A university team studies how lunar soil can be dug and graded. It needs a remotely driven lunar rover with a robotic arm. The rover works on an indoor bed of dry lunar simulant, a fine and abrasive dust that packs hard. It digs small amounts, collects them on board, drives to a stationary sieve and empties its load there by itself.

The operators sit in another room and see only what the rover shows them. The bed is dimly lit and uneven. Dust must be kept out of the drives and electronics. Two people lift the rover on to the bed, and students service it with hand tools between runs.

| Need | Target or limit |
|---|---|
| Yearly volume | 2 |
| Mass, empty | at most 55 kg |
| Size in driving pose, over everything | at most 1,700 long, 850 wide, 1,250 mm high |
| Driving speed | 0.3 m/s |
| Soil per scoop | 200 cm³, 0.29 kg |
| Digging force at the scoop's edge | 10 N |
| Digging place | floor level, 500 mm ahead of the front wheels |
| Soil carried on board | 5 litres, 70 N |
| Sieve's inlet edge | 350 mm above the floor; soil must fall in over it |
| Soil cohesion | up to 1.5 kPa |
| Supply | 24 V, to suit the site's chargers |
| Run | 2.5 h on at most 300 Wh |
| Remote views | ahead, behind and of the digging place |
| Emergency stop | one push cuts all drives; restart only after a separate reset; the computer stays on |

**Design reasoning**

**What the soil and the sieve ask**

Five litres is 25 scoops, so the arm must fill a store on the rover. The sieve's edge at 350 mm sets the outlet's height, and the arm's reach sets how high the store's mouth may stand.

The hardest wheel load is a skid turn with a full store. With 42 kg of rover and 7.3 kg of soil spread evenly on four wheels, and an assumed friction of 0.7, each wheel needs 0.7 × 121 N × 451/500 × 0.115 m = 8.8 N m. At the 55 kg limit it is 11 N m.

**Layout: dig in front, pour overhead, drain behind**

The arm stands on the front of the deck. It digs ahead, swings over its own shoulder and pours into a funnel. A 114.3 mm tube falls 24° to the outlet at the rear.

| Choice | Taken | Alternative, and why it loses |
|---|---|---|
| Tube slope | 24°, helped by vibrators | 40° drains better, but over the 707 mm run it lifts the funnel's rim from 828 to about 1,106 mm. The wrist reaches only 432 + 490 = 922 mm. |
| Store | fixed tube with a gate | A tipping bin needs a powered hinge that carries 70 N in the dust. |
| Steering | skid | A steered 230 × 100 wheel sweeps 125 mm from its centre, into the tub. It also adds four drives. |
| Wheel drive | motor in each hub | Chains from the body need dust-tight cases along the swing arms. |
| Shoulder | two servos | One gives 3.9 N m for long; carrying needs 7.7. |

From gate to upper end the tube holds 664 mm × 91.4 cm² = 6.1 litres.

**Wheels that keep contact on uneven soil**

Each hub motor hangs on its own swing arm. Two 32 N/mm springs act 89 and 55 mm from the pivot: 32 × (89² + 55²) gives 6.1 N m a degree. Traction acts 172 mm below the pivot, so 10 N m at the wheel turns the arm 2.4° and 16 N m turns it 3.9°. The stops allow 4° of droop and 7° of bump.

The wheels have 20 lugs, and windows that let soil fall through. Each is two like hollow nylon halves with walls of 2 to 3 mm, small enough for the powder printer.

**Arm torques**

Links of 290, 200 and 255 mm give 745 mm from a shoulder 432 mm up. Arm weights are estimates.

| Axis | Needs, N m | Gives for long / at peak, N m |
|---|---|---|
| Wheel | 8.8; 11 at the mass limit | 10 / 16 |
| Base | 8.4 for 10 N sideways at 844 mm | 3.2 / 10.6 |
| Shoulder | 5.8 own weight + 1.9 soil = 7.7; digging at floor level 7.7 × 0.81 + 7.5 = 13.7 | 7.8 / 26 |
| Elbow | 10 N × 0.455 m + about 3 with soil = 7.6 | 7.8 / 26 |
| Wrist | 10 N × 0.258 m + about 1 = 3.6 | 3.9 / 13 |
| Scoop lid | 0.41 per kPa × 1.5 = 0.6 | 0.7 / 2.1 |
| Outlet gate | depends on the soil; to be tested | 1.5 / 5 |

A crossed roller bearing carries the base's tilting moment of about 17 N m. Over its 52 mm pitch that is a couple of some 330 N, against a rating of 10.6 kN. The base servo therefore gives torque only. The 25 × 2 upper tube has a section modulus of 770 mm³, so a stalled shoulder stresses it to 26,000/770 = 34 MPa.

**A scoop that closes and pours upside down**

The scoop fills through a slanted mouth. A felt-edged lid then shuts the soil in. Turned over, the scoop pours through a spout with a bore of 40 × 34 mm, guided by a 40° ramp and two 45° cheeks. By its own weight soil should clear the spout up to 0.14 kPa. A 60 N vibrator on a 0.6 kg full scoop gives about 10 g, for the stickier soil.

**Pieces at two rovers a year**

No piece justifies a mould, so nearly all are cut, folded, turned or printed.

| Pieces | Material | Process, and what it asks |
|---|---|---|
| Tub, body cover, deck, forks | aluminium 5052-H32 | laser and folding; bend radii near or above the sheet's thickness |
| Hubs, pedestal, turret hub | aluminium 6061-T6 | turning; the hub cover's bearing seat and spigot in one chucking |
| Swing arms | aluminium 6061-T6 | milling, all bores in one set-up |
| Axles, spacers, hub foot | stainless steel 303 | turning |
| Cross shafts | alloy steel 42CrMo4 | ground hollow bar, cut to length |
| Deck, box and mast frames | aluminium 6063-T6 | sawn slotted profile, 20 and 30 mm |
| Box panels and lids | acrylic | laser, flat only |
| Wheels, scoop, funnel, hopper brackets, skirts | PA12 | powder printing; hollow pieces need powder holes |
| Hopper tube | PVC | sawn pipe |
| Gaskets; wipers | foam; felt | laser |
| Arm sleeves | coated fabric | flat panels, sewn |

Motors, servos, bearings, dampers, battery, drivers, computer, cameras, lamp and connectors are bought.

Nose and tail each carry foam on the rim, against the tub's end, and on a tongue under the cover's edge. It is 1.5 mm thick in a 1 mm gap, so it is squeezed by a third. Bare, each end would have some 0.8 m of seam open to dust, beside the wheel drivers.

**Power, stop and leads**

The 24 V, 15 Ah battery holds 360 Wh. An average of 94 W for 2.5 h takes 235 Wh. The stop button opens a self-holding contactor, which feeds every drive, and a reset button at the rear closes it again. The same push drops relays that short the wheel motors, which then brake.

The arm's leads come down on to the turret along the base axis, so turning only twists them. They have loops at shoulder, elbow and wrist. Each wheel motor's wires run through its hollow axle to a plug, so a hub changes without opening the body.

Cameras on the mast look ahead and behind, and one at the deck's front faces the digging place. The rear one is tilted 45° down. At that angle the funnel would stand in the middle of the front one's view, so the front one has a flatter head, at 30°. Its picture is 58° high and reaches from 1° to 59° down. The raised elbow's top lies some 360 mm below the lens and 640 mm ahead, or 29° down, and the funnel's front rim 237 and 260 mm, or 42° down. The tip of the scoop's spout stands higher in the picture, 380 mm below the lens and 816 mm ahead, or 25° down. Over it the floor shows from 1.9 m ahead of the wheels, and the front three quarters of the funnel's mouth stay low in the picture for pouring. A fourth hangs at the right. An outrigger bar also stands out on that side. A lamp lies across the front.

**Order of building and service**

1. Fit suspension, battery hatch and drivers to the tub, then close it.
2. Fit the proved hub motors and wheels.
3. Screw on the deck, mast posts and wired tray, then the box.
4. Clamp in the hopper, then finish the mast.
5. Build the arm, slip on its sleeves, and add the scoop.
6. Close the box lids last. Each comes off alone. The battery leaves through the belly.

**Check against the brief**

| Target | Verdict |
|---|---|
| 2 a year | met: no piece needs a mould |
| Mass | to be tested; estimate 42 kg without the brakes, or 21 kg for each of two lifters. Handles are not in the model yet |
| Size | met: about 1,535 × 758 × 1,100 mm; the outrigger sets the width |
| 0.3 m/s | met on firm ground: 25 rpm × π × 0.23 m = 0.30 m/s. Sunk to the lugs' roots the wheels give 0.26, so the drivers' limit must rise to 29 rpm, plus slip |
| 200 cm³ a scoop | to be tested; room for about 300 cm³ |
| 10 N digging | force met for some seconds: shoulder 13.7 of 26 N m, base 8.4 of 10.6. Both work above their long-term torque, so their heating over 25 digs has to be worked out |
| Digging place | met: 638 mm ahead of the wheels |
| 5 litres | met by volume; even filling to be tested |
| Sieve edge | met on level ground: the rim's lowest point is at 394 mm, 44 above the edge. How far sinking and pitch lower it has to be worked out |
| 1.5 kPa soil | to be tested in spout and tube |
| 24 V | met by the battery; the buyer must say whether the site's chargers suit lithium cells and a two-pin socket |
| 2.5 h, 300 Wh | not shown until the 94 W is summed from its loads; 235 Wh by estimate without the brakes, which together may draw at most 26 W |
| Remote views | met ahead by the angles: the floor shows from 1.9 m ahead of the wheels. The other views are to be tested; the rear one still lacks a lamp for the dim bed |
| Emergency stop | met by the circuit; to be proved on each rover |
| Dust kept out | to be tested; at nose and tail 1.5 mm of foam fills each 1 mm gap |

These weak spots stay open until they are mended or proved:

- No drive has a holding brake. On a firm 10° slope the shorted motors let the rover creep at 0.12 m/s, so it must be chocked. After a stop the arm sinks against its gears. One wheel on each side, the shoulder and the elbow need brakes that springs close when the current is cut. Their torques and places have to be worked out, for the hubs have no room yet, and they cost mass and some battery charge.
- The shoulder has only 0.1 N m in hand with a full scoop at full stretch. An elbow brake of 35 g uses that up (0.1 N m / 0.29 m = 0.34 N), so the arm may then hold that pose only for seconds. The shoulder needs stronger servos or a balancing spring.
- Peak wheel torque uses almost all of the suspension's droop. Some 0.2 mm is left at the wheel, which can then lift on uneven soil, so the stops must allow more.
- The wrist's slots are open. The wrist servo is therefore a sealed one, whose IP65 seal has to be tried in the simulant.

The model that follows still lacks the brakes. They hold up its release: without them someone could be hurt.

design.py (build123d, millimetres) builds the pieces and their assembly, and ends with product, the parts list, where each made piece names the folder of its shop programs. Its other words: bodies: what moves as one, the first standing still; joins: how the copies of a body hold; joints: a tree, each at 0 in the pose drawn; stops: copies that meet at the end of a range; loops: pins that close a linkage; rolls: how it runs on the floor; springs: their two ends; cables: drawn only; order: each copy with the way it comes from, and how far; show: about six seconds of the product at work; along: threaded on before the wire is fixed; slings: cloth or cord fast to two bodies; bends: pressed aside as the other moves; digs: goes into the ground; carries: the load of its use; yearly: how many are made in a year; spec: the ratings, loads, sizes and flows of such a product; drives: what moves each axis; tools: tool points with their payload. Part 1 of 7:

FILE: design.py
"""Lunar excavation rover: skid-steer base, electronics box, mast, tube hopper and a four-joint scoop arm."""
import math
from collections import defaultdict
from contextlib import contextmanager
from functools import cache

from build123d import *


# ---------------------------------------------------------------- sizes
# The nose is toward -x and the left side toward -y; the origin lies on the floor midway between the axles.
X, Y, Z = Vector(1, 0, 0), Vector(0, 1, 0), Vector(0, 0, 1)
SIDES = (-1, 1)
CLEAR = {2.5: 2.9, 3: 3.4, 4: 4.5, 5: 5.5, 6: 6.6, 8: 9}  # clearance holes
PITCH = {2.5: 0.45, 3: 0.5, 4: 0.7, 5: 0.8, 6: 1, 8: 1.25, 10: 1, 12: 1}  # M10 and M12 are the fine threads of connectors
CLINCH = {4: (5.4, 7.9, 2), 5: (6.4, 8.7, 2), 6: (8.7, 11, 4)}  # hole, body, height of self-clinching nuts
PILOT = {3.5: 2.7}  # pilot holes of thread-forming screws
LEAD_IN = 0.5
TIGHT, PLUG_TIGHT, BOND = 0.01, 0.1, 0.1  # on the diameter: bearing seats, end caps, the gap of a bonded pin
FOAM_FREE = 1.5  # foam is cut so many times as thick as its gap, and squeezed by a third

# Wheel, with z = 0 on its inner face
WHEELBASE, TRACK = 451, 500
WHEEL_D, TREAD_D, WHEEL_W = 230, 200, 100
LUGS, LUG_ROOT, LUG_TIP, LUG_BLEND, LUG_ROUND = 20, 8, 4.5, 3, 1.5
WINDOW, WINDOW_CIRCLE, WINDOW_CORNER, WINDOW_TURN, TREAD_SLOT = 11, 175, 1, 180 / LUGS, (60, 8)
RECESS_D, RECESS_BLEND, WHEEL_SEAT = 132, 8, 66
WHEEL_WALL, WHEEL_FACE_T, POWDER_HOLE, POWDER_HOLES = 2, 3, 14, 4
WHEEL_SEAM, WHEEL_PEG, WHEEL_PEG_R, WHEEL_PEG_Z = 3 * WINDOW_TURN, (8, 6), 72, (20, 80)  # two like halves, pegged together through a pair of windows, fit the printer
WHEEL_SCREWS, WHEEL_SCREW_CIRCLE, WHEEL_SCREW_SEAT = 10, 106, 72
AXLE_Z, WHEEL_INNER = WHEEL_D / 2, (TRACK - WHEEL_W) / 2

# Hub motor, in the wheel's coordinates
CAN_D, CAN_BORE, CAN_MOUTH, CAN_STEP, CAN_FLOOR = 120, 106, 2, 54, 57
COVER_T, COVER_SCREWS, COVER_SCREW_CIRCLE, COVER_HUB_D, COVER_BOSS = 4, 4, 113, 46, 7
DISH_D, DISH_TOP, DISH_FLOOR, DISH_BORE, DISH_SCREW_CIRCLE, CAP_D = 90, 80, 73, 24, 45, 32
CATCH_BELOW, BARB = 5.5, 0.4  # the hub plug snaps behind a step in the dish
INNER_BEARING, INNER_BEARING_AT = (17, 35, 10), -8  # 6003: it locates the wheel, and both its rings are held both ways
OUTER_BEARING, BEARING_FLOAT, FLOAT_PLAY = (12, 28, 8), 1.5, 0.02  # 6001: its inner ring slides on the axle, clear of the shoulder
BORE_CLIP, SHAFT_CLIP = (37, 1.6, 1.5, 3.4, 5.4, 2.5, 6.8), (14.3, 1.1, 1, 2.2, 3.6, 1.7, 3.3)  # DIN 472 35 and DIN 471 15: groove, its width, thickness, back, lug, plier hole, gap
SEAL, SEAL_AT = (22, 35, 7), -17
STATOR_D, STATOR_BORE, STATOR_AT, STATOR_END, STACK, STATOR_TEETH, POLES = 97, 15, 8, 52, (11, 51), 36, 40
STATOR_HUB_R, STATOR_YOKE, STATOR_WEB, GUIDE_T = 13, (27, 30), (37, 41), 1.5
TOOTH_W, SHOE_W, SHOE_R, COIL_R, COIL_GAP, MAGNET_T, MAGNET_GAP = 3.4, 6, 47, (30.5, 46.5), 0.4, 1.8, 1
TAGS_W, TAGS_R, TAGS_END = 10, 16, 27  # the winding's solder tags, in the ring room between hub and yoke
HALL_W, HALL_R, HALL_IN, HALL_SLOTS = 2, 48.4, 4, (6, 9, 12)  # Hall sensors in the mouths of every third slot, 120 electrical degrees apart
AXLE_START, AXLE_END, AXLE_THREAD, AXLE_THREAD_PITCH, AXLE_RELIEF = -57, 66.5, 16, 1.5, (-45, -42)
AXLE_SEAT_D, AXLE_SHOULDER_D, AXLE_BORE, AXLE_BORE_END, AXLE_NUT = 17, 21, 8, 23, (22, 6)
AXLE_FLAT, AXLE_FLAT_DEPTH, LEAD_HOLE_AT, LEAD_HOLE_D, LEAD_SLOT_W = (-39.5, -29.5), 1.5, 20, 6, 8
KEY, KEY_L, KEY_AT, KEYWAY_DEPTH = 5, 16, 42, 3
MOTOR_SOCKET, MOTOR_PLUG = (10, 6, 13, 1.5, 12, 8), (16, 16, 20)  # thread, its length, flange, its height, barrel, its length; diameter, height of the lead over the axle's end, boot

TUB_X, TUB_Y, BELLY_Z, TUB_T, TUB_R, FLANGE_Y = 235, 150, 145, 3, 4, 189
BODY_TOP, HOOD_T, COVER_Y = 244, 1.5, 178
TUB_TOP, FLOOR_Z = BODY_TOP - HOOD_T, BELLY_Z + TUB_T
SKIRT_Y, SKIRT_WALL, SKIRT_GAP, SKIRT_SCREW_X, SKIRT_SCREW_Y = 197, 2, 0.3, (20, 125, 215), 183.5
POD_OUT, POD_HALF, CREASE_BLEND = 42, 130, 4  # the skirt swells between the wheels, and runs out short of their lugs
SKIRT_ROWS = [(-235, 222, 208), (-225, 221, 205), (-205, 218, 197), (-175, 212, 178), (-150, 207, 162), (-125, 202, 152), (-100, 199, 148), (-70, 196, 147), (-35, 194, 147), (0, 194, 147),
              (35, 198, 147), (70, 204, 147), (100, 209, 149), (125, 213, 158), (150, 218, 176), (175, 223, 197), (205, 229, 215), (225, 232, 221), (235, 234, 223)]  # x, and the heights of crease and hem
SKIRT_END = [(0, 0), (5, 0.08), (8, 0.3), (9, 0.55)]  # the rounded end: how far beyond the tub, and the share by which it has shrunk
VENT_X, VENT_PITCH, VENT_D, VENT_UP = (-80, 165), 7, 3, (10, 15)  # rows of vent holes above the crease
NOSE_ROWS = [(0, TUB_Y, BELLY_Z, BODY_TOP, 6), (7, 146, 153, 242, 16), (13, 128, 170, 237, 20), (17, 92, 188, 228, 16)]  # x, half width, bottom, top, corner
NOSE_WALL, NOSE_SCREW_IN, NOSE_SCREW_Z = 2.5, 9, (200, 224)
CHIN = [(-95, 156), (95, 156), (55, 184), (-55, 184)]  # raised panel under the badge
RAIL_L, RAIL_W, RAIL_T, RAIL_Y, RAIL_SCREW_X = 470, 20, 10, 167, (-222, 0, 222)
BATTERY = (176, 150, 80)
STRAP_W, STRAP_T, STRAP_SCREW_Y, PAD_T = 30, 1.5, 92, 2
HATCH_WAY, HATCH_LAP, HATCH_T = (192, 228), 20, 3  # the battery comes out with a hatch in the belly
STUD_Y, STUD_D, STUD_NECK, STUD_FLANGE, HATCH_SLIDE = (-75, 50), 9, 5, 12, 8  # the hatch hangs in keyholes, one way round only
BRAKE, BRAKE_HOLES, BRAKE_AT = (38, 36, 49), 50, (200, 102)
BLADE_ROWS, BLADE_PITCH, BLADE_H = {"coil": -14, "motor": -5, "driver": 5, "short": 14}, 11, 8  # coil, common, NO and NC blades
BADGE_Z, BADGE_T, BUTTON_Y, CHARGE_Y = 208, 1.5, 16, 46  # power button and charging socket in the tail
DRIVER, DRIVER_X, DRIVER_HOLES, STANDOFF_H = (60, 120), 195, (52, 112), 8
MOTOR_LEAD, MOTOR_LEAD_D, FEED = (160, WHEEL_INNER + AXLE_START - MOTOR_PLUG[1]), 6, (0, -122)  # cable ways

# Suspension; the swing arm's coordinates start at its pivot
PIVOT_X, PIVOT_Z, SHAFT_D, SHAFT_BORE, TRAVEL = 100, 172, 14, 8, (-4, 7)  # degrees of droop and bump
STOP_AT, STOP_HOLE, CUSHION_D, ARM_T, BUSH = (42, 8), 28.2, 20, 25, (14.08, 16, 12, 22, 1)
THRUST_WASHER, SHAFT_COLLAR, ARM_FLOAT = (14.2, 26, 2), (30, 11), 0.2  # each collar is set with a feeler, whatever the tub's width
ARM_Y = TUB_Y + THRUST_WASHER[2] + BUSH[4] + ARM_T / 2
ARM_OUT = ARM_Y + ARM_T / 2
AXLE_AT = (WHEELBASE / 2 - PIVOT_X, AXLE_Z - PIVOT_Z)
ARM_END, ARM_FOOT, SPRING_X, SPRING_BED = 142, -73, (89, -55), -2  # the ride spring, and the rebound spring on the arm's tail
ARM_OUTLINE = [(-73, SPRING_BED), (-36, SPRING_BED), (-14, 15), (56, 30), (72, SPRING_BED), (106, SPRING_BED), (ARM_END, -40), (ARM_END, ARM_FOOT), (94, ARM_FOOT), (36, -19), (-73, -19)]
ARM_CORNER, ARM_WINDOW_AT, ARM_WINDOW_D = 8, (81, -30), 34
SHAFT_HALF = ARM_OUT + BUSH[4] + SHAFT_COLLAR[1] + 2
SHAFT_BLOCK, SHAFT_BLOCK_T, SHAFT_BLOCK_SCREWS = [(-22, -12), (12, -12), (12, 12), (9, 52), (-9, 52), (-9, 12), (-22, 12)], 10, (26, 44)
SHAFT_BLOCK_CORNER, PINCH_X, PINCH_TOP, PINCH_SLIT = 2, -16, 12, 1.5
# 32 N/mm, each fitted at 295 N: the pair carries the corner's 10 N m, at 6.1 N m a degree. Rated drive torque turns the arm 2.4 degrees, and peak torque 3.9.
SPRING_D, SPRING_WIRE, SPRING_COILS, SPRING_FREE, SEAT_T, PEG_D = 24, 3.8, 8, 73.7, 2.5, 8
SPRING_L = TUB_TOP - TUB_T - PIVOT_Z - SPRING_BED - 2 * SEAT_T
POST_D, POST_FLANGE, POST_L, POST_THREAD_DEPTH = 12, (22, 2), ARM_OUT - TUB_Y, 11
DAMPER_AT, DAMPER_D, DAMPER_BODY, DAMPER_ROD, DAMPER_EYE, DAMPER_STROKE = ((48, 50), (112, -25)), 12, 62, 4, (8.1, 13, 6), (12, 8)  # 69 mm from the pivot; its stroke in and out
DAMPER_SLEEVE, DAMPER_PLAY = (5.3, 8, 11, 4.5), 0.3  # bore, journal, collar, its height
GUARD_PATH, GUARD_T, GUARD_HOLE_Z, GUARD_EDGE, GUARD_SCREW_X = [(ARM_END, -46), (ARM_END, ARM_FOOT), (72, ARM_FOOT), (32, -40)], 2, 21, 7, (101, 113)

# Slotted profiles: slot, lip, width and depth of the groove, web, core hole, corner
PROFILE = {20: (6.2, 1.6, 11, 6.1, 1.5, 4.2, 1.5), 30: (8.2, 2.1, 16.6, 9, 2, 6.8, 2)}  # 20 x 20 slot 6, 30 x 30 slot 8
CORE_THREAD, CORE_THREAD_DEPTH = {20: 5, 30: 8}, 17
HAMMER = {20: (10, 5.8, 3.1, 1, 1.3), 30: (16, 7.8, 4.2, 1.8, 1.6)}  # length, width, thickness, bevel, neck
GUSSET = {20: (28, 20, 3, 18, 4), 30: (35, 28, 4, 22, 5)}  # leg, width, wall, hole from the corner, screw
SMALL, LARGE = 20, 30

# Deck and box
DECK_X, DECK_Y, DECK_T = (-323, 337), 177, 4
DECK_BAR_Z = BODY_TOP + RAIL_T + SMALL / 2
DECK_Z = DECK_BAR_Z + SMALL / 2 + DECK_T
FRAME_Y = DECK_Y - SMALL / 2
DECK_CROSS_X, DECK_SCREW_X = (-295, -140, 327), (-100, 50, 205)
POST_X, BOX_TOP, PANEL_T, GASKET_T = (-190, 275), 471, 3, 1
TOP_BAR_Z, TOP_CROSS_X = BOX_TOP - SMALL / 2, (POST_X[0] + SMALL, POST_X[1] - SMALL)
BOX_X = (POST_X[0] - SMALL / 2, POST_X[1] + SMALL / 2)
LID_Z, GASKET_FREE = BOX_TOP + GASKET_T + PANEL_T, GASKET_T * FOAM_FREE
PANEL_SCREW_Z, LID_SCREW_X, CORNER_CAP = (325, 420), ((-140, -10), (70,), (165, 235)), (24, 2)
GLAND_SEAM_X = 35  # a fixed strip of the top, between the two lids, carries the mast's gland
SEAM_GAP, SEAM_SCREW_Y, LID_PLAY, FOAM_HUG, SLOT_PLUG_T = 0.4, 90, 0.5, 0.3, 8  # each seam lies over a cross bar, and foam closes round the mast
STOP_X, STOP_Z, STOP_BOX, STOP_DEPTH, STOP_SCREWS, STOP_HEAD_D = -73, 374, 68, 30, 54, 56
AERIAL_X, AERIAL_Z, AERIAL_OUT, AERIAL_H = 30, 373, 32, 120
OUTRIGGER_X, OUTRIGGER_Y, OUTRIGGER_SCREW_Y = -268, (112, 455), (122, 150)  # it lies on the deck
RADIO, RADIO_X, RADIO_Y, SHELF_T, SHELF_R, RADIO_HOLES, RADIO_JACK_Z = (150, 126, 44), -66, 250, 3, 4.5, (120, 80), 14
LAMP_AT, LAMP_TILT, LAMP = (-338, DECK_BAR_Z), 10, (22, 226, 24)
DECK_CAMERA_AT, DECK_CAMERA_TILT, CLEAT_T = (-320, -118, 314), 22, 2
ARM_FEED, LAMP_FEED = (-172, 0), (-172, 60)  # cable ways through the deck
LID_GLAND, REAR_GLAND, SIDE_GLAND, FRONT_GLAND = (70, -125), (-120, 330), (40, 305), (-125, 310)
GLANDS = {"Gland": (16, (4,)), "Tub gland": (16, (MOTOR_LEAD_D,)), "Side gland": (25, (4.5, 2.5, 1.4, 1.4)), "Lid gland": (25, (3.5, 3.5, 1.5, 1.5, 3.5))}  # M16 and M25 x 1.5, and the leads in each
GLAND_FLATS, GLAND_PLAY, GLAND_CIRCLE, GLAND_H = {16: 20, 25: 30}, 0.3, 11, 15
RESET_AT, BUTTON_HOLE = (-60, 330), 19.3  # in the rear panel

# Electronics tray
TRAY_X, TRAY_Y, TRAY_T, BUFFER = (-150, 250), 105, 3, 15
TRAY_Z = DECK_Z + BUFFER + TRAY_T
TRAY_WINDOWS = [((56, -11), (70, 40)), ((-42, 60), (56, 50)), ((62, 80), (100, 30)), ((178, -79), (90, 28))]  # middle and size
BUFFER_AT = [(x, y) for x in (-118, 238) for y in (-93, 93)]
COMPUTER, COMPUTER_AT, VESA = (112, 117, 54), (172, 0), 75  # VESA 75 mounting square
SOCKETS = {name: (22 * (k % 4) - 33, 14 + 18 * (k // 4)) for k, name in enumerate(("supply", "can", "network", "side camera", "board", "deck camera", "front camera", "rear camera"))}  # x and z on the computer
CONVERTERS = {19: ((74, 52, 30), 88, (55, -76)), 12: ((46, 32, 18), 58, (60, 42))}  # by volts: size, holes, place
CAN_ADAPTER, CAN_ADAPTER_HOLES, CAN_ADAPTER_AT = (56, 28, 18), 68, (172, 84)
RELAY, RELAY_HOLES, RELAY_AT = (36, 36, 40), 50, (-45, -76)
FUSES, FUSES_HOLES, FUSES_AT = (90, 44, 30), 104, (-58, -26)
FUSE_WAYS = ("computer", "stop", "radio", "front wheels", "rear wheels", "servos", "12 V", "spare")
METER, METER_HOLES, METER_AT = (36, 70, 34), 50, (-116, 36)
BOARD, BOARD_HOLES, BOARD_AT, BOARD_T = (80, 70), (72, 62), (-42, 60), 1.6
TERMINALS = {"supply": (-22, -29), "lamp": (-8, -29), "funnel": (6, -29), "tube": (20, -29), "servos": (-33, -9), "stop": (33, -9), "usb": (41, 15.6)}  # on the switch board
SERVO_BOARD, SERVO_BOARD_HOLES, SERVO_BOARD_AT = (96, 60), (88, 52), (56, -11)
SERVO_PLUGS = {name: (12 * k - 36, 14) for k, name in enumerate(("base", "left shoulder", "right shoulder", "left elbow", "right elbow", "wrist", "gate"))}
SERVO_BOARD_PLUGS = {**SERVO_PLUGS, "supply": (-24, -20), "lid": (7, -20), "12 V": (19, -20), "bus": (31, -20)}

# Mast
MAST_X, MAST_TOP, CROSSBAR_OVER = 110, 873, 76
MAST_Y = DECK_Y - LARGE / 2
MAST_CLEAT_LEG, MAST_CLEAT_HOLE, MAST_CLEAT_T = 26, 18, 3
LOW_TIE_Z, HIGH_TIE_Z = 520, 820
HEAD_POST_Y, HEAD_POST_L = 85, 140
HEAD_BAR_Z = MAST_TOP + LARGE + HEAD_POST_L - LARGE / 2
CAMERA, CAMERA_HOLES = (23, 42, 42), 20
USB_X, USB_SHELL, USB_GRIP, USB_ROOM = -3, (1.8, 12.2, 5.5), (7.5, 15, 20), 1.5  # USB 3 Micro-B plug, and the room round its grip
HEAD_AT, HEAD_TILT, HEAD_WALL, HEAD_SCREW_Y = (47, 43), {-1: 30, 1: 45}, 3, 11  # the front camera looks over funnel and elbow
SIDE_CAMERA, SIDE_CAMERA_AT, HANGER_SCREW_Y = (106, 25, 25), (MAST_X, 260, 803), (197, 224)
SIDE_CAMERA_NOSE = [(0, 25, 25, 0, 6), (10, 20, 18, 3, 6), (21, 7, 6, 8, 2.5)]  # its pointed ends: x, depth, height, rise, corner
HANGER_X, HANGER_Y, HANGER_TOP, HANGER_ROUND, HANGER_WALL, HANGER_APRON = (-28, 30), (232, 272), -3, 9, 2, 10
COUPLER, COUPLER_Y = (14, 40, 26), -120  # in the side camera's lead, behind the high tie
LOW_TIE_TIES, CROSSBAR_TIE_Y, POST_TIE_Z, OUTRIGGER_TIE_Y = (-90, 90), 178, 680, 250  # cable ties

# Hopper: x runs up the tube from the outlet's face
OUTLET_AT, SLOPE = (579, 452), 24
TUBE_D, TUBE_WALL, TUBE_ENDS = 114.3, 3.2, (4, 726)  # 4 inch pipe
TUBE_R, SOCKET_R = TUBE_D / 2, TUBE_D / 2 + 0.25
RIM_D, RIM_L = 128, 20
FUNNEL_SOCKET, FUNNEL_WALL, FUNNEL_RIVET_AT, FUNNEL_BEAD = 686, 3, 704, (10, 1.5)
FUNNEL_TOP, FUNNEL_X, FUNNEL_Y, FUNNEL_CHIN = 828, (-203, -52), 62, (-166, 700)
BAND_AT, BAND_W, BAND_T, BAND_RIB = (425, 242), 25, 4.5, (5.5, 3, 1.5)  # lined pipe clamps; their two ribs: x, radius, height
BAND_GAP, BAND_EAR, BAND_SCREW_Y, BAND_BOSS = 5, (20, 80, 3), 71, (13, 75)  # ear: width, reach, thickness; boss nut: across flats, reach
TUBE_TIE_AT, TUBE_TAPE = 223, (174, 222)
BRACKET_W, BRACKET_T, BRACKET_OVER, BRACKET_KNEE = 30, 17, 23, 7  # each bracket's arm lies along the tube, and runs on past the clamp's screw
BRACKET_FOOT_W, BRACKET_FOOT_T, BRACKET_SCREW_Y, BRACKET_BLEND = 76, 6, 29, 7
MAST_BRACKET_X, REAR_BRACKET_X = (101, 119), (289, 302)  # their posts; the rear one stands behind the lid
GATE_AT, GATE_GAP, GATE_JOURNAL, GATE_SQUARE, GATE_SERVO_Y = 62, 1.2, 17, 12, 71
GATE_T, GATE_BOSS, WIPER_T, WIPER_W, WIPER_PRESS, GATE_PLATE_T = 3.6, 24, 2, 10, 0.3, 3
RIVET_D, RIVET_HOLE, RIVET_GRIP = 4, 4.1, 7.7
VIBRATOR, VIBRATOR_HOLES = (44, 30, 24), 56
VIBRATOR_AT, VIBRATOR_ROLL, VIBRATOR_BED, CHIN_VIBRATOR_AT = 340, 62, 68, 750
SADDLE_SPACER, SADDLE_HOLE = (6.4, 8, 6), 8.2  # a steel spacer takes each bolt's preload off the plastic
SADDLE_BOLTS, SADDLE_STRAP_W, SADDLE_STRAP_T, DOME_NUT = 72, 14, 2.5, (10, 5, 9.5, 12, 8)  # DIN 1587 M6: flats and their height, dome, whole height, thread

# Bus servos: length, width, depth, axis from the near end; the horn is alike on both
SERVO_L, SERVO_S = (58.5, 33.5, 40, 13.5), (46.5, 28.5, 34, 11.25)
HORN_D, HORN_H, HORN_CIRCLE, HORN_HOLES, HORN_RECESS = 26, 4.5, 22, 8, (6, 2.5)  # eight M2.5 on a 22 circle, and a centring recess
SERVO_FRONT_HOLES = [(x, y) for x in (-15, -40) for y in (-13, 13)]
SERVO_SIDE_HOLES = [(x, deep) for x in (-14, -38) for deep in (8, 32)]
SERVO_END_HOLES = [(y, deep) for y in (-8, 8) for deep in (6, 18)]
SMALL_SERVO_HOLES = [(-30, y) for y in (-10, 10)]
SERVO_TAIL = SERVO_L[0] - SERVO_L[3]
SOCKET_X, SERVO_LEAD_D, LID_LEAD_D = -26, 3, 2.4

# Arm
BASE_X, SHOULDER = -273, (-372, 432)
UPPER_L, FORE_L = 290, 200
UPPER_RISE, FORE_RISE, SCOOP_RISE = 46, -56, 29  # degrees above level
PEDESTAL_FOOT_D, PEDESTAL_FOOT_T, PEDESTAL_D, PEDESTAL_BORE = 126, 10, 102, 97
PEDESTAL_CEILING, PEDESTAL_TOP, PEDESTAL_BOSS_D, PEDESTAL_BOLTS, PEDESTAL_DOWEL_Y = 47, 52, 78, 80, 56.5
TURNTABLE, TURNTABLE_PITCH, TURNTABLE_ROLLER = (40, 65, 10), 52, 3.8
TURNTABLE_AT, NIP, RETAINER_T, RETAINER_CIRCLE = 58, 0.05, 2, 71.5  # crossed rollers; both rings are nipped
HUB_TOP, HUB_D, HUB_BORE, HUB_POCKET, HUB_FLOOR, HUB_SCREW_CIRCLE = 78, 60, 10, 32, 64, 51
HUB_NECK, HUB_FLANGE_T, HUB_FOOT_T, HUB_FOOT_D = 46, 7, 3, 33
DRIVE_HOLE, DRIVE_PLAY, DRIVE_L, HORN_FLOAT = 5, 0.04, 4, 1  # sleeves on the horn drive the hub's foot, and leave it free along the axis
TURRET_T, TURRET_R, TURRET_W, TURRET_NOSE = 5, 7.5, 78, -7
BLOCK_X, BLOCK_H, BLOCK_SCREW_X, BLOCK_SCREW_Y = (-71, -46), 16, (-65, -52), 25
CHEEK_Y, CHEEK_T, CHEEK_BEARING, CHEEK_FLANGE, STUB_T = 57, 5, (8, 16, 5), (18, 1.1), 3.5  # F688
PAIR_GAP, SERVO_FOOT_HOLE = 0.8, 3.3  # paired servos stand apart and float on their feet, to take up the fork's folding tolerance
PAIR_Y = SERVO_L[2] + PAIR_GAP / 2
FORK_Y, FORK_T, FORK_R, FORK_W, FORK_BASE = PAIR_Y + HORN_H, 5, 7.5, 34, 46
LINK_D, LINK_WALL, LINK_SCREW_IN, LINK_HOLE = 25, 2, 10, 4.2
PLUG_D, PLUG_T, PLUG_L, PLUG_BORE, PLUG_SCREWS, ELBOW_PLATE_T = 36, 6, 24, 10, 20, 4
LINK_START = FORK_BASE + FORK_T + PLUG_T
UPPER_TUBE_L = UPPER_L - SERVO_TAIL - ELBOW_PLATE_T - PLUG_T - LINK_START
COLLAR_R, COLLAR_END, LEAD_WAY = 24, 88, (12, 21.5)  # the way's width and top: a 10 x 4 plug passes over the other leads

# Wrist: x runs along the forearm from the wrist's axis
WRIST_R, WRIST_NECK_R, WRIST_WALL, WRIST_END, WRIST_END_T, WRIST_ROUND = 28, 20, 1.5, 19, 2, 1.5
WRIST_SEAM, WRIST_SPIGOT, WRIST_SHOULDER_AT, WRIST_FOOT_T = -50, 8, -60, 6
WRIST_CHEEK_T, WRIST_SLOT_W, WRIST_SLOT_END, FELT_T = 3, 4, -27, 2  # the cheeks swing in two slots, and squeeze their felts by a tenth
WRIST_HEAD, WRIST_FLANGE, WRIST_BARREL, WRIST_SERVO_HOLES = (22, 36, 16.5), (52, 3), (30, 48), (38, 22)  # the servo's head: width, height, nose; diameters and lengths
WRIST_WAYS = ((-128, 11), (-56, 6))  # x and diameter of the cable ways, in and out
LEAD_COVER, LEAD_COVER_W, LEAD_COVER_WALL = [(-68, 0), (-68, 37), (-58, 38), (-8, 33), (-2, 24), (-2, 0)], 26, 2
LEAD_COVER_APRON = (-18, 18)  # its front end and lower edge

# Scoop: x runs from the wrist's axis to the lip; rows of x, half width, middle, half height
SCOOP_ROWS = [(75, 36, -13.5, 28.5), (105, 42.5, -11, 32), (132, 47, -9.2, 34.7), (145, 48, -9, 35)]
SCOOP_WALL, MOUTH_TOP, LIP = 2.5, (182, 26), (255, -42)
SPOUT_ROWS = [(12, 135, 181, 20), (90, 134, 178, 19), (146, 141, 170, 10)]  # z, from, to, half width
SPOUT_BLEND = 1.5
SPOUT_BORE, SPOUT_TIP_WALL = [(12, 136.6, 176.2, 17), (90, 135.7, 176.3, 17.3)], 1.7  # the bore widens toward the tapered tip, whose back is open, so that nothing can wedge in it
SCOOP_VIBRATOR, SCOOP_VIBRATOR_AT = (20, 36), (86.5, -16.5, -3)  # it lies in the dry room, against the ramp's back
YOKE_BACK_T, YOKE_BOSS, YOKE_HALF, YOKE_ROUND, YOKE_BOLTS, YOKE_BOLT_SEAT = 6, (58, -10, 20), 26, 3, [(50, -18), (62, -1)], 21.5
WRIST_CHEEK_R, WRIST_CHEEK = 15, [(0, -11), (26, -11), (46, -25), (67, -25), (67, 5), (50, 5), (38, 2), (0, 4)]
YOKE_SCREWS = [(y, z) for y in (-32, 32) for z in (-18, -9)]
RAMP_AT, RAMP_SLOPE, RAMP_WALL, CHUTE_AT, CHUTE_END = (138, 24), 40, 2, (16.9, 21), 175  # a ramp and two 45 degree cheeks lead the soil to the spout
LID_AT, LID_T, LID_GAP, LID_PIN, LID_SWING, LID_SPINE = (179, -9), 3, 0.9, 3, 80, 9
LID_SEAL_T, LID_SEAL_W, LID_SEAL_PRESS = 2, 7, 0.3  # felt
CRANK, CRANK_ANGLE, LEVER_ANGLE, LINK_Y, LINK_T, LINK_W = 16, 56, 44, -22.2, 2.5, 7
PIVOT_SCREW, LINK_EYE, INSERT = (4, 3, 4, 7, 3), 4.1, (4, 6)  # shoulder and its length, length of the M3 thread, head and its height
LINK_ROOM = 1  # between the scoop and the link or its screw
LINK_WIPER, LINK_WIPER_X, LINK_SQUEEZE = (9, 13, 3), 144, 0.3  # felt, where the link runs straight
LID_SERVO, LID_SERVO_AT, LID_SERVO_Y = (35.5, 15, 29, 9), (95.5, 25.5), -16  # length, width, height, axis from the near end; it is let into the scoop's roof
LID_SERVO_HOLES, LID_HORN = 23, (2, 6)  # pitch of two threads in its back; the horn's faces over its front
HOOD_X, HOOD_Y, HOOD_TOP, HOOD_WALL, HOOD_LEAD = (84.5, 124), (-18, 14.5), 35, 1.5, (6, 22)
CRANK_HOOD, CRANK_HOOD_Y = [(78.5, 18), (91, 32), (101, 32), (116, 18)], -35.5  # a lower bulge at its right side covers the crank

# Sleeves: each row is a ring, given by its two points on the seam (x, z, x, z), its half width and the depth of its gathers
CLOTH_T, RING_STEPS, GATHERS, FULLNESS = 0.5, 20, 6, 0.66
CUFF_AT, CUFF_W, CUFF_BEAD = 66, 8, [(-1.8, 0), (0, 1), (1.8, 0)]
SHOULDER_SLEEVE = [(-346, 296, -207, 300, 72, 1), (-354, 307, -207, 326, 76, 1), (-361, 317, -207, 362, 73, 0), (-367, 326, -207, 402, 71, 0), (-372, 333, -207, 433, 71, 0), (-376, 339, -248, 433, 72, 0),
                   (-380, 345, -286, 432, 73, 2), (-383, 351, -311, 430, 71, 2), (-387, 353, -321, 435, 70, 1), (-401, 349, -318, 451, 78, 1), (-426, 350, -309, 470, 83, 1),
                   (-458, 369, -321, 487, 83, 2), (-459, 396, -345, 492, 80, 3), (-457, 421, -366, 497, 73, 4), (-448, 446, -386, 500, 58, 4)]  # neck and bulge, in the rover's coordinates
ELBOW_SLEEVE = [(94, -30, 94, 72, 46, 4), (106, -35, 113, 95, 58, 5), (120, -34, 137, 118, 67, 4), (138, -29, 158, 123, 72, 2), (157, -22, 180, 125, 76, 1), (159, -31, 218, 123, 79, 0),
                (160, -43, 247, 108, 81, 0), (166, -56, 283, 72, 81, 0), (175, -66, 314, 55, 79, 0), (177, -78, 344, 36, 78, 0), (180, -92, 348, 3, 78, 1), (198, -98, 339, -28, 76, 2),
                (216, -100, 349, -43, 72, 3), (229, -96, 347, -74, 63, 4), (237, -96, 326, -98, 46, 4), (242, -103, 305, -115, 31, 3)]  # in the upper arm's coordinates
# Soft folds, seen from the side: x and z of both ends, width, and how far each stands out or sinks in
SHOULDER_FOLDS = [(-366, 404, -286, 298, 10, 11), (-386, 368, -326, 292, 8, 9), (-440, 430, -318, 448, 8, 9), (-436, 414, -340, 408, 8, 8),
                  (-428, 374, -356, 398, 8, 6), (-424, 484, -334, 462, 7, -7), (-438, 466, -446, 372, 7, 7)]
ELBOW_FOLDS = [(316, 34, 172, -26, 11, 13), (262, 106, 98, -22, 9, 11), (222, 88, 124, 96, 9, -12), (146, 102, 92, 40, 8, -9), (208, 70, 190, -4, 9, -12), (310, 12, 196, -56, 10, -14),
               (304, -60, 178, -86, 10, 12), (168, 84, 158, 24, 8, -9), (156, 44, 90, 18, 8, 8), (276, 48, 196, 58, 9, -8), (222, -62, 168, 0, 10, -10), (292, -112, 252, -56, 8, -7)]
WRIST_CUFF_AT, WRIST_CUFF_END = 117, -125
BAGS, SEAM_ALLOWANCE, HEM = {"Shoulder": (420, 300), "Elbow": (550, 300)}, 6, 20  # length and width of each bag as it lies flat, with the slack for its joint's whole range

# Base cover: a flat-sided canvas hood, out of whose slanted front the sleeve's neck comes
BASE_COVER_HALF, BASE_COVER_TOP, BASE_COVER_R, BASE_COVER_BACK = (86, 76), 435, 24, -204  # half widths at foot and top
BASE_COVER_FRONT = [(-313, 406), (-268, 320)]
BASE_COVER_HEM, BASE_COVER_HEM_R, BASE_COVER_SCREW_X, BASE_COVER_SCREW_Y = 110, 11, (-255, -217), 103


# ---------------------------------------------------------------- frames
def link_plane(x, z, rise, y=0):
    """A plane whose x points forward and so many degrees above level, and whose y points to the left."""
    a = math.radians(rise)
    return Plane((x, y, z), x_dir=(-math.cos(a), 0, math.sin(a)), z_dir=(math.sin(a), 0, math.cos(a)))


def next_link(plane, length, rise):
    end = plane.from_local_coords((length, 0, 0))
    return link_plane(end.X, end.Z, rise)


def facing(point, way, along=None):
    """A place at a point, with its z along way."""
    way = Vector(way).normalized()
    return Location(Plane(point, x_dir=along or (Y if abs(way.X) > 0.9 else X - way * way.X), z_dir=way))


def flat(vector):
    return vector.X, vector.Z


def ring(diameter, count, z, start=0):
    angles = [math.radians(start + 360 * k / count) for k in range(count)]
    return [(diameter / 2 * math.cos(a), diameter / 2 * math.sin(a), z) for a in angles]


def grid(size, z, centre=(0, 0)):
    return [(centre[0] + i * size[0] / 2, centre[1] + k * size[1] / 2, z) for i in SIDES for k in SIDES]


def polar(at, radius, degrees):
    return at[0] + radius * math.cos(math.radians(degrees)), at[1] + radius * math.sin(math.radians(degrees))


UPPER = link_plane(*SHOULDER, UPPER_RISE)
FORE = next_link(UPPER, UPPER_L, FORE_RISE)
WRIST = next_link(FORE, FORE_L, FORE_RISE)
SCOOP = next_link(FORE, FORE_L, SCOOP_RISE)
HOPPER = link_plane(*OUTLET_AT, SLOPE)


# ---------------------------------------------------------------- features, for use inside a BuildPart
def block(x0, x1, y0, y1, z0, z1, mode=Mode.ADD):
    with Locations(((x0 + x1) / 2, (y0 + y1) / 2, (z0 + z1) / 2)):
        Box(abs(x1 - x0), abs(y1 - y0), abs(z1 - z0), mode=mode)


def bore(points, way, d, depth, mode=Mode.SUBTRACT):
    """Holes from points on a face that looks along way; with Mode.ADD, pins and bosses."""
    with Locations(*[facing(p, way) for p in points]):
        Cylinder(d / 2, depth, align=(Align.CENTER, Align.CENTER, Align.MAX), mode=mode)


def drill_depth(size, depth):
    return depth + math.ceil(3 * PITCH[size])


def tapped(points, way, size, depth):
    """Blind threads, with the tap drill's run-out."""
    bore(points, way, size, depth)
    bore(points, way, size - PITCH[size], drill_depth(size, depth))


def countersunk(points, way, size, depth):
    bore(points, way, CLEAR[size], depth)
    with Locations(*[facing(p, way) for p in points]):
        Cone(0, 1.12 * size, 1.12 * size, align=(Align.CENTER, Align.CENTER, Align.MAX), mode=Mode.SUBTRACT)


def outline(points, plane=Plane.XY, corner=0):
    """A sketch of straight sides, with round corners if asked."""
    with BuildSketch() as sketch:
        add(Face(Wire.make_polygon([Vector(p) for p in points])))
        if corner:
            fillet(sketch.vertices(), corner)
    return plane * sketch.sketch


def prism(sketch, way, start, end, mode=Mode.ADD):
    """Extrudes a sketch that lies through the origin, from start to end along way."""
    extrude(Pos(way * start) * sketch, end - start, dir=way, mode=mode)


def turned(profile, mode=Mode.ADD):
    """Revolves points (radius, z) about z."""
    revolve(outline(profile, Plane.XZ), Axis.Z, mode=mode)


def strip(path, thickness, radius, plane):
    """The section of bent sheet: one face follows the path, and the metal lies to its left. There is one radius for all bends, or one for each."""
    points = [Vector(p) for p in path]
    lefts = [Z.cross(b - a).normalized() for a, b in zip(points, points[1:])]
    mitres = [lefts[0], *((a + b) / (1 + a.dot(b)) for a, b in zip(lefts, lefts[1:])), lefts[-1]]
    others = [p + m * thickness for p, m in zip(points, mitres)]
    with BuildSketch() as sketch:
        add(Face(Wire.make_polygon(points + others[::-1])))
        for k, bend in enumerate(radius if isinstance(radius, tuple) else [radius] * (len(points) - 2), 1):
            inner, outer = (others[k], points[k]) if lefts[k - 1].cross(lefts[k]).Z > 0 else (points[k], others[k])
            fillet(sketch.vertices().sort_by_distance(inner)[0], bend)
            fillet(sketch.vertices().sort_by_distance(outer)[0], bend + thickness)
    return plane * sketch.sketch


def rounded(length, width, corner, plane=Plane.XY):
    with BuildSketch() as sketch:
        RectangleRounded(length, width, corner)
    return plane * sketch.sketch


def oval(x, half_width, middle, half_height, wall=0):
    with BuildSketch(Plane.YZ.offset(x)) as sketch:
        with Locations((0, middle)):
            Ellipse(half_width - wall, half_height - wall)
    return sketch.sketch


def panel(x0, x1, y0, y1, thickness, corner=2):
    """A flat plate that lies on z = 0."""
    extrude(Pos((x0 + x1) / 2, (y0 + y1) / 2) * rounded(x1 - x0, y1 - y0, corner), thickness)


def on(points, z):
    return [(x, y, z) for x, y in points]


# ---------------------------------------------------------------- wheels and hub motors
def make_wheel():
    """One of a wheel's two hollow halves, with the seam on y = 0. Each has five screws into the motor's can."""
    tread, tip, recess, pilot = TREAD_D / 2, WHEEL_D / 2, RECESS_D / 2, DISH_D / 2 + 0.3
    cup, radius = CAN_D / 2 + 0.6, lambda v: math.hypot(v.X, v.Y)
    outward = lambda count, r, z: [facing(p, (p[0], p[1], 0), Z) for p in ring(2 * r, count, z, WINDOW_TURN)]
    with BuildPart() as hollow:
        turned([(recess + WHEEL_FACE_T, WHEEL_FACE_T), (tread - WHEEL_WALL, WHEEL_FACE_T), (tread - WHEEL_WALL, WHEEL_W - WHEEL_FACE_T), (recess + 2, WHEEL_W - WHEEL_FACE_T), (cup + WHEEL_WALL, WHEEL_W - 8), (cup + WHEEL_WALL, 14)])
        with BuildSketch():
            with PolarLocations((WINDOW_CIRCLE - WINDOW) / 2 - WHEEL_WALL, LUGS, WINDOW_TURN):
                Rectangle(3 * WINDOW, WINDOW + 2 * WHEEL_WALL, align=(Align.MIN, Align.CENTER))
            Rectangle(WHEEL_D, 2 * WHEEL_WALL, rotation=WHEEL_SEAM)  # a wall at each side of the seam
        extrude(amount=WHEEL_W, mode=Mode.SUBTRACT)
    with BuildPart() as wheel:
        with BuildSketch() as rim:
            Circle(tread)
            with PolarLocations(0, LUGS):
                Polygon((tread - 1, -LUG_ROOT / 2), (tip, -LUG_TIP / 2), (tip, LUG_TIP / 2), (tread - 1, LUG_ROOT / 2), align=None)
            fillet([v for v in rim.vertices() if radius(v) < tread + 1], LUG_BLEND)
            fillet([v for v in rim.vertices() if radius(v) > tip - 1], LUG_ROUND)
        extrude(amount=WHEEL_W)
        turned([(0, 0), (recess, 0), (cup, 2 * (recess - cup)), (cup, WHEEL_SEAT), (pilot + 1, WHEEL_SEAT), (pilot, WHEEL_SEAT + 1), (pilot, WHEEL_W - recess + pilot), (recess, WHEEL_W), (0, WHEEL_W)], Mode.SUBTRACT)
        fillet([edge for edge in wheel.edges().filter_by(GeomType.CIRCLE).group_by(Axis.Z)[-1] if math.isclose(edge.radius, recess)], RECESS_BLEND)
        with BuildSketch():
            with PolarLocations(WINDOW_CIRCLE / 2, LUGS, WINDOW_TURN):
                RectangleRounded(WINDOW, WINDOW, WINDOW_CORNER)
        extrude(amount=WHEEL_W, mode=Mode.SUBTRACT)
        with BuildSketch(*outward(LUGS, WINDOW_CIRCLE / 2, WHEEL_W / 2)):  # soil falls through the tread into the windows
            SlotOverall(*TREAD_SLOT)
        extrude(amount=tip - WINDOW_CIRCLE / 2, mode=Mode.SUBTRACT)
        add(hollow.part, mode=Mode.SUBTRACT)
        with Locations(*outward(POWDER_HOLES, cup, WHEEL_W * 0.4)):  # the motor's can covers them
            Cylinder(POWDER_HOLE / 2, 4 * WHEEL_WALL, mode=Mode.SUBTRACT)
        screws_at = ring(WHEEL_SCREW_CIRCLE, WHEEL_SCREWS, WHEEL_W, WINDOW_TURN)
        bore(screws_at, Z, 8, WHEEL_W - WHEEL_SCREW_SEAT)
        bore(screws_at, Z, CLEAR[4], WHEEL_W - WHEEL_SEAT)
    with BuildPart() as half:
        add(Rot(0, 0, -WHEEL_SEAM) * wheel.part)
        split(bisect_by=Plane.XZ, keep=Keep.BOTTOM)
        bore([(WHEEL_PEG_R, 0, z) for z in WHEEL_PEG_Z], Y, *WHEEL_PEG, Mode.ADD)
        chamfer(half.edges().group_by(Axis.Y)[0], 1)
        bore([(-WHEEL_PEG_R, 0, z) for z in WHEEL_PEG_Z], -Y, WHEEL_PEG[0] + 0.3, WHEEL_WALL)
    return half.part


ARM_FACE = ARM_OUT - WHEEL_INNER  # the swing arm's outer face
BEARING_END = INNER_BEARING_AT + INNER_BEARING[2]
AXLE_SEATS = [(INNER_BEARING[0] + TIGHT / 2) / 2, (OUTER_BEARING[0] - FLOAT_PLAY) / 2]  # radii, k5 and f6
COVER_SEAT, CAN_SEAT = ((size[1] - TIGHT) / 2 for size in (INNER_BEARING, OUTER_BEARING))  # radii, N7
AXLE_PROFILE = [
    (AXLE_THREAD / 2 - 1, AXLE_START), (AXLE_THREAD / 2, AXLE_START + 1), (AXLE_THREAD / 2, AXLE_RELIEF[0]), (6.8, AXLE_RELIEF[0]), (6.8, AXLE_RELIEF[1]),
    (AXLE_THREAD / 2, AXLE_RELIEF[1]), (AXLE_SEAT_D / 2 - 0.02, AXLE_RELIEF[1] + LEAD_IN), (AXLE_SEAT_D / 2 - 0.02, INNER_BEARING_AT - 1), (AXLE_SEATS[0], INNER_BEARING_AT),
    (AXLE_SEATS[0], BEARING_END), (AXLE_SHOULDER_D / 2, BEARING_END), (AXLE_SHOULDER_D / 2, STATOR_AT), (STATOR_BORE / 2 - 0.02, STATOR_AT),
    (STATOR_BORE / 2 - 0.02, CAN_FLOOR - BEARING_FLOAT - LEAD_IN), (STATOR_BORE / 2 - 0.52, CAN_FLOOR - BEARING_FLOAT), (AXLE_SEATS[1], CAN_FLOOR - BEARING_FLOAT),
    (AXLE_SEATS[1], AXLE_END - LEAD_IN), (OUTER_BEARING[0] / 2 - LEAD_IN, AXLE_END)]
SOCKET_THREAD_DEPTH = MOTOR_SOCKET[1] + 2


def keyway(width, length, start):
    """The key's outline, on a plane at that distance from the axle's axis."""
    with BuildSketch(Plane((start, 0, KEY_AT), x_dir=Z, z_dir=X)) as sketch:
        SlotOverall(length, width)
    return sketch.sketch


def make_axle():
    """Fixed and hollow: the motor's wires run through it to a socket in its end. The stator goes on from one side of the shoulder, and the cover from the other."""
    groove_d, groove_w = SHAFT_CLIP[:2]
    with BuildPart() as axle:
        turned([(0, AXLE_START), *AXLE_PROFILE, (0, AXLE_END)])
        turned([(groove_d / 2, STATOR_END), (STATOR_BORE, STATOR_END), (STATOR_BORE, STATOR_END + groove_w), (groove_d / 2, STATOR_END + groove_w)], Mode.SUBTRACT)
        bore([(0, 0, AXLE_START)], -Z, AXLE_BORE, AXLE_BORE_END - AXLE_START)
        tapped([(0, 0, AXLE_START)], -Z, MOTOR_SOCKET[0], SOCKET_THREAD_DEPTH)
        bore([(STATOR_BORE, 0, LEAD_HOLE_AT)], X, LEAD_HOLE_D, STATOR_BORE)
        block(AXLE_SEAT_D / 2 - AXLE_FLAT_DEPTH, AXLE_SEAT_D, -AXLE_SEAT_D, AXLE_SEAT_D, *AXLE_FLAT, Mode.SUBTRACT)  # flat for the set screw
        extrude(keyway(KEY, KEY_L, STATOR_BORE / 2 - KEYWAY_DEPTH), KEY, mode=Mode.SUBTRACT)
    return axle.part


SPACER_BORE, SPACER_PROFILE = AXLE_SEAT_D + 0.05, [(SEAL[0] / 2 - LEAD_IN, INNER_BEARING_AT), (SEAL[0] / 2, INNER_BEARING_AT - 1.5), (SEAL[0] / 2, ARM_FACE)]


def make_axle_spacer():
    """The seal runs on it, and through it the axle's nut clamps the inner bearing's ring."""
    with BuildPart() as spacer:
        turned([(SPACER_BORE / 2, INNER_BEARING_AT), *SPACER_PROFILE, (SPACER_BORE / 2, ARM_FACE)])
    return spacer.part


def make_motor_socket():
    """z = 0 on the axle's end. It passes the bearing, the spacer, the arm's seat and the nut."""
    size, length, flange, height, barrel, reach = MOTOR_SOCKET
    with BuildPart() as socket:
        turned([(0, -length), (size / 2, -length), (size / 2, 0), (flange / 2, 0), (flange / 2, height), (barrel / 2, height), (barrel / 2, height + reach), (barrel / 2 - 1.5, height + reach), (barrel / 2 - 1.5, height), (0, height)])
        block(barrel / 2 - 2.3, barrel / 2 - 1, -0.6, 0.6, height, height + reach)  # key
    return socket.part


def make_motor_plug():
    """z = 0 on the axle's end; the lead leaves along x."""
    # Coupling nut and moulded elbow are drawn as one
    (d, lead, boot), (height, barrel, reach) = MOTOR_PLUG, MOTOR_SOCKET[3:]
    with BuildPart() as plug:
        turned([(barrel / 2, height), (d / 2, height), (d / 2, height + reach + 1), (d / 2 - 1, height + reach + 1), (d / 2 - 1, lead + 4), (d / 2 - 3, lead + 6), (0, lead + 6), (0, height + reach), (barrel / 2, height + reach)])
        bore([(boot, 0, lead)], X, MOTOR_LEAD_D + 3, boot, Mode.ADD)
    return plug.part


CAN_PROFILE = [(CAN_BORE / 2 + LEAD_IN, CAN_MOUTH), (CAN_BORE / 2, CAN_MOUTH + LEAD_IN), (CAN_BORE / 2, CAN_STEP), (CAN_BORE / 2 - 5, CAN_STEP), (CAN_BORE / 2 - 5, CAN_FLOOR),
               (OUTER_BEARING[1] / 2 + LEAD_IN, CAN_FLOOR), (CAN_SEAT, CAN_FLOOR + LEAD_IN), (CAN_SEAT, WHEEL_SEAT)]

WHEEL_THREAD_DEPTH, COVER_THREAD_DEPTH = 7, 8


def make_hub_can():
    with BuildPart() as can:
        turned([*CAN_PROFILE, (CAN_D / 2 - LEAD_IN, WHEEL_SEAT), (CAN_D / 2, WHEEL_SEAT - LEAD_IN), (CAN_D / 2, CAN_MOUTH)])
        tapped(ring(WHEEL_SCREW_CIRCLE, WHEEL_SCREWS, WHEEL_SEAT, WINDOW_TURN), Z, 4, WHEEL_THREAD_DEPTH)
        bore(ring(DISH_SCREW_CIRCLE, 3, WHEEL_SEAT, 90), Z, 4, WHEEL_SEAT - CAN_FLOOR)
        tapped(ring(COVER_SCREW_CIRCLE, COVER_SCREWS, CAN_MOUTH, 45), -Z, 3, COVER_THREAD_DEPTH)
    return can.part


COVER_FACE, COVER_SPIGOT = CAN_MOUTH - COVER_T, CAN_MOUTH + 2
COVER_INBOARD = [(COVER_HUB_D / 2, SEAL_AT - 1), (COVER_HUB_D / 2, COVER_FACE), (CAN_D / 2, COVER_FACE)]
COVER_OUTBOARD = [(COVER_HUB_D / 2 - 1, COVER_BOSS), (COVER_HUB_D / 2, COVER_BOSS - 1), (COVER_HUB_D / 2, COVER_SPIGOT), (CAN_BORE / 2 - 0.53, COVER_SPIGOT), (CAN_BORE / 2 - 0.03, COVER_SPIGOT - LEAD_IN), (CAN_BORE / 2 - 0.03, CAN_MOUTH), (CAN_D / 2, CAN_MOUTH)]
COVER_WEB_D = 30
COVER_BEARING_SEAT = [(INNER_BEARING[1] / 2 + LEAD_IN, COVER_BOSS), (COVER_SEAT, COVER_BOSS - LEAD_IN), (COVER_SEAT, INNER_BEARING_AT), (COVER_WEB_D / 2, INNER_BEARING_AT)]
COVER_SEAL_SEAT = [(SEAL[1] / 2 + LEAD_IN, SEAL_AT - 1), (SEAL[1] / 2, SEAL_AT), (SEAL[1] / 2, SEAL_AT + SEAL[2]), (COVER_WEB_D / 2, SEAL_AT + SEAL[2])]


def make_hub_cover():
    groove_d, groove_w = BORE_CLIP[:2]
    with BuildPart() as cover:
        turned([*COVER_INBOARD, *COVER_OUTBOARD[::-1], *COVER_BEARING_SEAT, *COVER_SEAL_SEAT[::-1]])
        bore([(0, 0, BEARING_END)], -Z, groove_d, groove_w)
        bore(ring(COVER_SCREW_CIRCLE, COVER_SCREWS, COVER_FACE, 45), -Z, CLEAR[3], COVER_T + 2)
    return cover.part


DISH_SPIGOT = CAN_FLOOR + OUTER_BEARING[2]
DISH_HOLLOW = [(DISH_D / 2 - 2, DISH_TOP), (DISH_D / 2 - 8, DISH_FLOOR), (DISH_BORE / 2, DISH_FLOOR)]
DISH_CATCH = [(DISH_BORE / 2 + 0.6, DISH_SPIGOT), (DISH_BORE / 2 + 0.6, DISH_FLOOR - CATCH_BELOW), (DISH_BORE / 2, DISH_FLOOR - CATCH_BELOW)]
DISH_BACK = [(CAN_SEAT - 0.03, DISH_SPIGOT), (CAN_SEAT - 0.03, WHEEL_SEAT), (DISH_D / 2, WHEEL_SEAT)]


def make_hub_dish():
    """Centres the wheel; its spigot is the stop for the outer bearing's outer ring."""
    with BuildPart() as dish:
        turned([*DISH_HOLLOW, *DISH_CATCH[::-1], *DISH_BACK, (DISH_D / 2, DISH_TOP - LEAD_IN), (DISH_D / 2 - LEAD_IN, DISH_TOP)])
        bore(ring(DISH_SCREW_CIRCLE, 3, DISH_FLOOR, 90), Z, CLEAR[4], DISH_FLOOR - WHEEL_SEAT)
    return dish.part


def make_hub_plug():
    skirt, catch = DISH_BORE / 2 - 0.05, -CATCH_BELOW - 0.05
    with BuildPart() as plug:
        turned([(0, 6), (7, 6), (8, 4.5), (CAP_D / 2 - 2, 4.5), (CAP_D / 2, 3), (CAP_D / 2, 0), (skirt, 0), (skirt, catch), (DISH_BORE / 2 + BARB, catch), (skirt - 0.4, catch - 2), (skirt - 1, catch - 2), (skirt - 1, 2), (0, 2)])
        with BuildSketch():
            with PolarLocations(skirt, 8):
                Rectangle(4, 3)
        extrude(amount=catch - 2, mode=Mode.SUBTRACT)
    return plug.part


def make_stator():
    """Its hub is slotted from the inner end, so that it slides on past the wires that stand out of the axle."""
    room, yoke = STATOR_YOKE
    flank = [(yoke - 1, TOOTH_W / 2), (SHOE_R, TOOTH_W / 2), (SHOE_R, SHOE_W / 2), (STATOR_D / 2 + 0.5, SHOE_W / 2)]
    with BuildPart() as stator:
        turned([(STATOR_BORE / 2, STATOR_AT), (STATOR_HUB_R, STATOR_AT), (STATOR_HUB_R, STATOR_WEB[0]), (room, STATOR_WEB[0]), (room, STACK[0]), (yoke, STACK[0]), (yoke, STACK[1]),
                (room, STACK[1]), (room, STATOR_WEB[1]), (STATOR_HUB_R, STATOR_WEB[1]), (STATOR_HUB_R, STATOR_END), (STATOR_BORE / 2, STATOR_END)])
        with BuildSketch(Plane.XY.offset(STACK[0])):
            with PolarLocations(0, STATOR_TEETH):
                Polygon(*[(r, -y) for r, y in flank], *flank[::-1], align=None)
            Circle(STATOR_D / 2, mode=Mode.INTERSECT)
        extrude(amount=STACK[1] - STACK[0])
        block(0, STATOR_BORE / 2 + 2.3, -KEY / 2, KEY / 2, STATOR_AT, STATOR_END, Mode.SUBTRACT)
        block(0, STATOR_HUB_R + 1, -LEAD_SLOT_W / 2, LEAD_SLOT_W / 2, STATOR_AT, LEAD_HOLE_AT + LEAD_SLOT_W / 2, Mode.SUBTRACT)
    return stator.part


def make_wire_guide():
    """Stands with the stator and shuts its ring room, so that no slack wire can reach the turning cover."""
    with BuildPart() as guide:
        add(sleeve_of(2 * STATOR_HUB_R + 0.4, 2 * STATOR_YOKE[1], GUIDE_T))
        block(-TAGS_W / 2 - 0.5, TAGS_W / 2 + 0.5, STATOR_YOKE[0] - 3.5, STATOR_YOKE[1], 0, GUIDE_T, Mode.SUBTRACT)
    return guide.part


def make_winding():
    """A tapered coil of 19 turns on each tooth, twelve in series to a phase, in star."""
    flank = [(r, r * math.tan(math.pi / STATOR_TEETH) - COIL_GAP / 2) for r in COIL_R]
    low, high = STACK[0] - 4, STACK[0] + HALL_IN
    sensor = outline([(35, low), (HALL_R, low), (HALL_R, high), (SHOE_R, high), (SHOE_R, low + 1.5), (35, low + 1.5)], Plane.XZ)  # with its legs, which run over the coils to the star ring
    with BuildPart() as winding:
        with BuildSketch(Plane.XY.offset(STACK[0] - 3)):
            with PolarLocations(0, STATOR_TEETH):
                Polygon(*[(r, -y) for r, y in flank], *flank[::-1], align=None)
        extrude(amount=STACK[1] - STACK[0] + 5.5)
        with BuildSketch(Plane.XY.offset(STACK[0])):
            with PolarLocations(sum(COIL_R) / 2, STATOR_TEETH):
                Rectangle(SHOE_R - STATOR_YOKE[1], TOOTH_W)
        extrude(amount=STACK[1] - STACK[0], mode=Mode.SUBTRACT)
        turned([(32, STACK[0] - 4), (36, STACK[0] - 4), (36, STACK[0] - 2), (32, STACK[0] - 2)])  # star ring
        for slot in HALL_SLOTS:
            extrude(Rot(0, 0, (slot + 0.5) * 360 / STATOR_TEETH) * sensor, HALL_W / 2, both=True)
        block(-TAGS_W / 2, TAGS_W / 2, STATOR_YOKE[0] - 3, 33, STACK[0] - GUIDE_T, STACK[0])  # potted tails
        block(-TAGS_W / 2, TAGS_W / 2, TAGS_R, STATOR_YOKE[0] - 1, STACK[0], TAGS_END)
    return winding.part
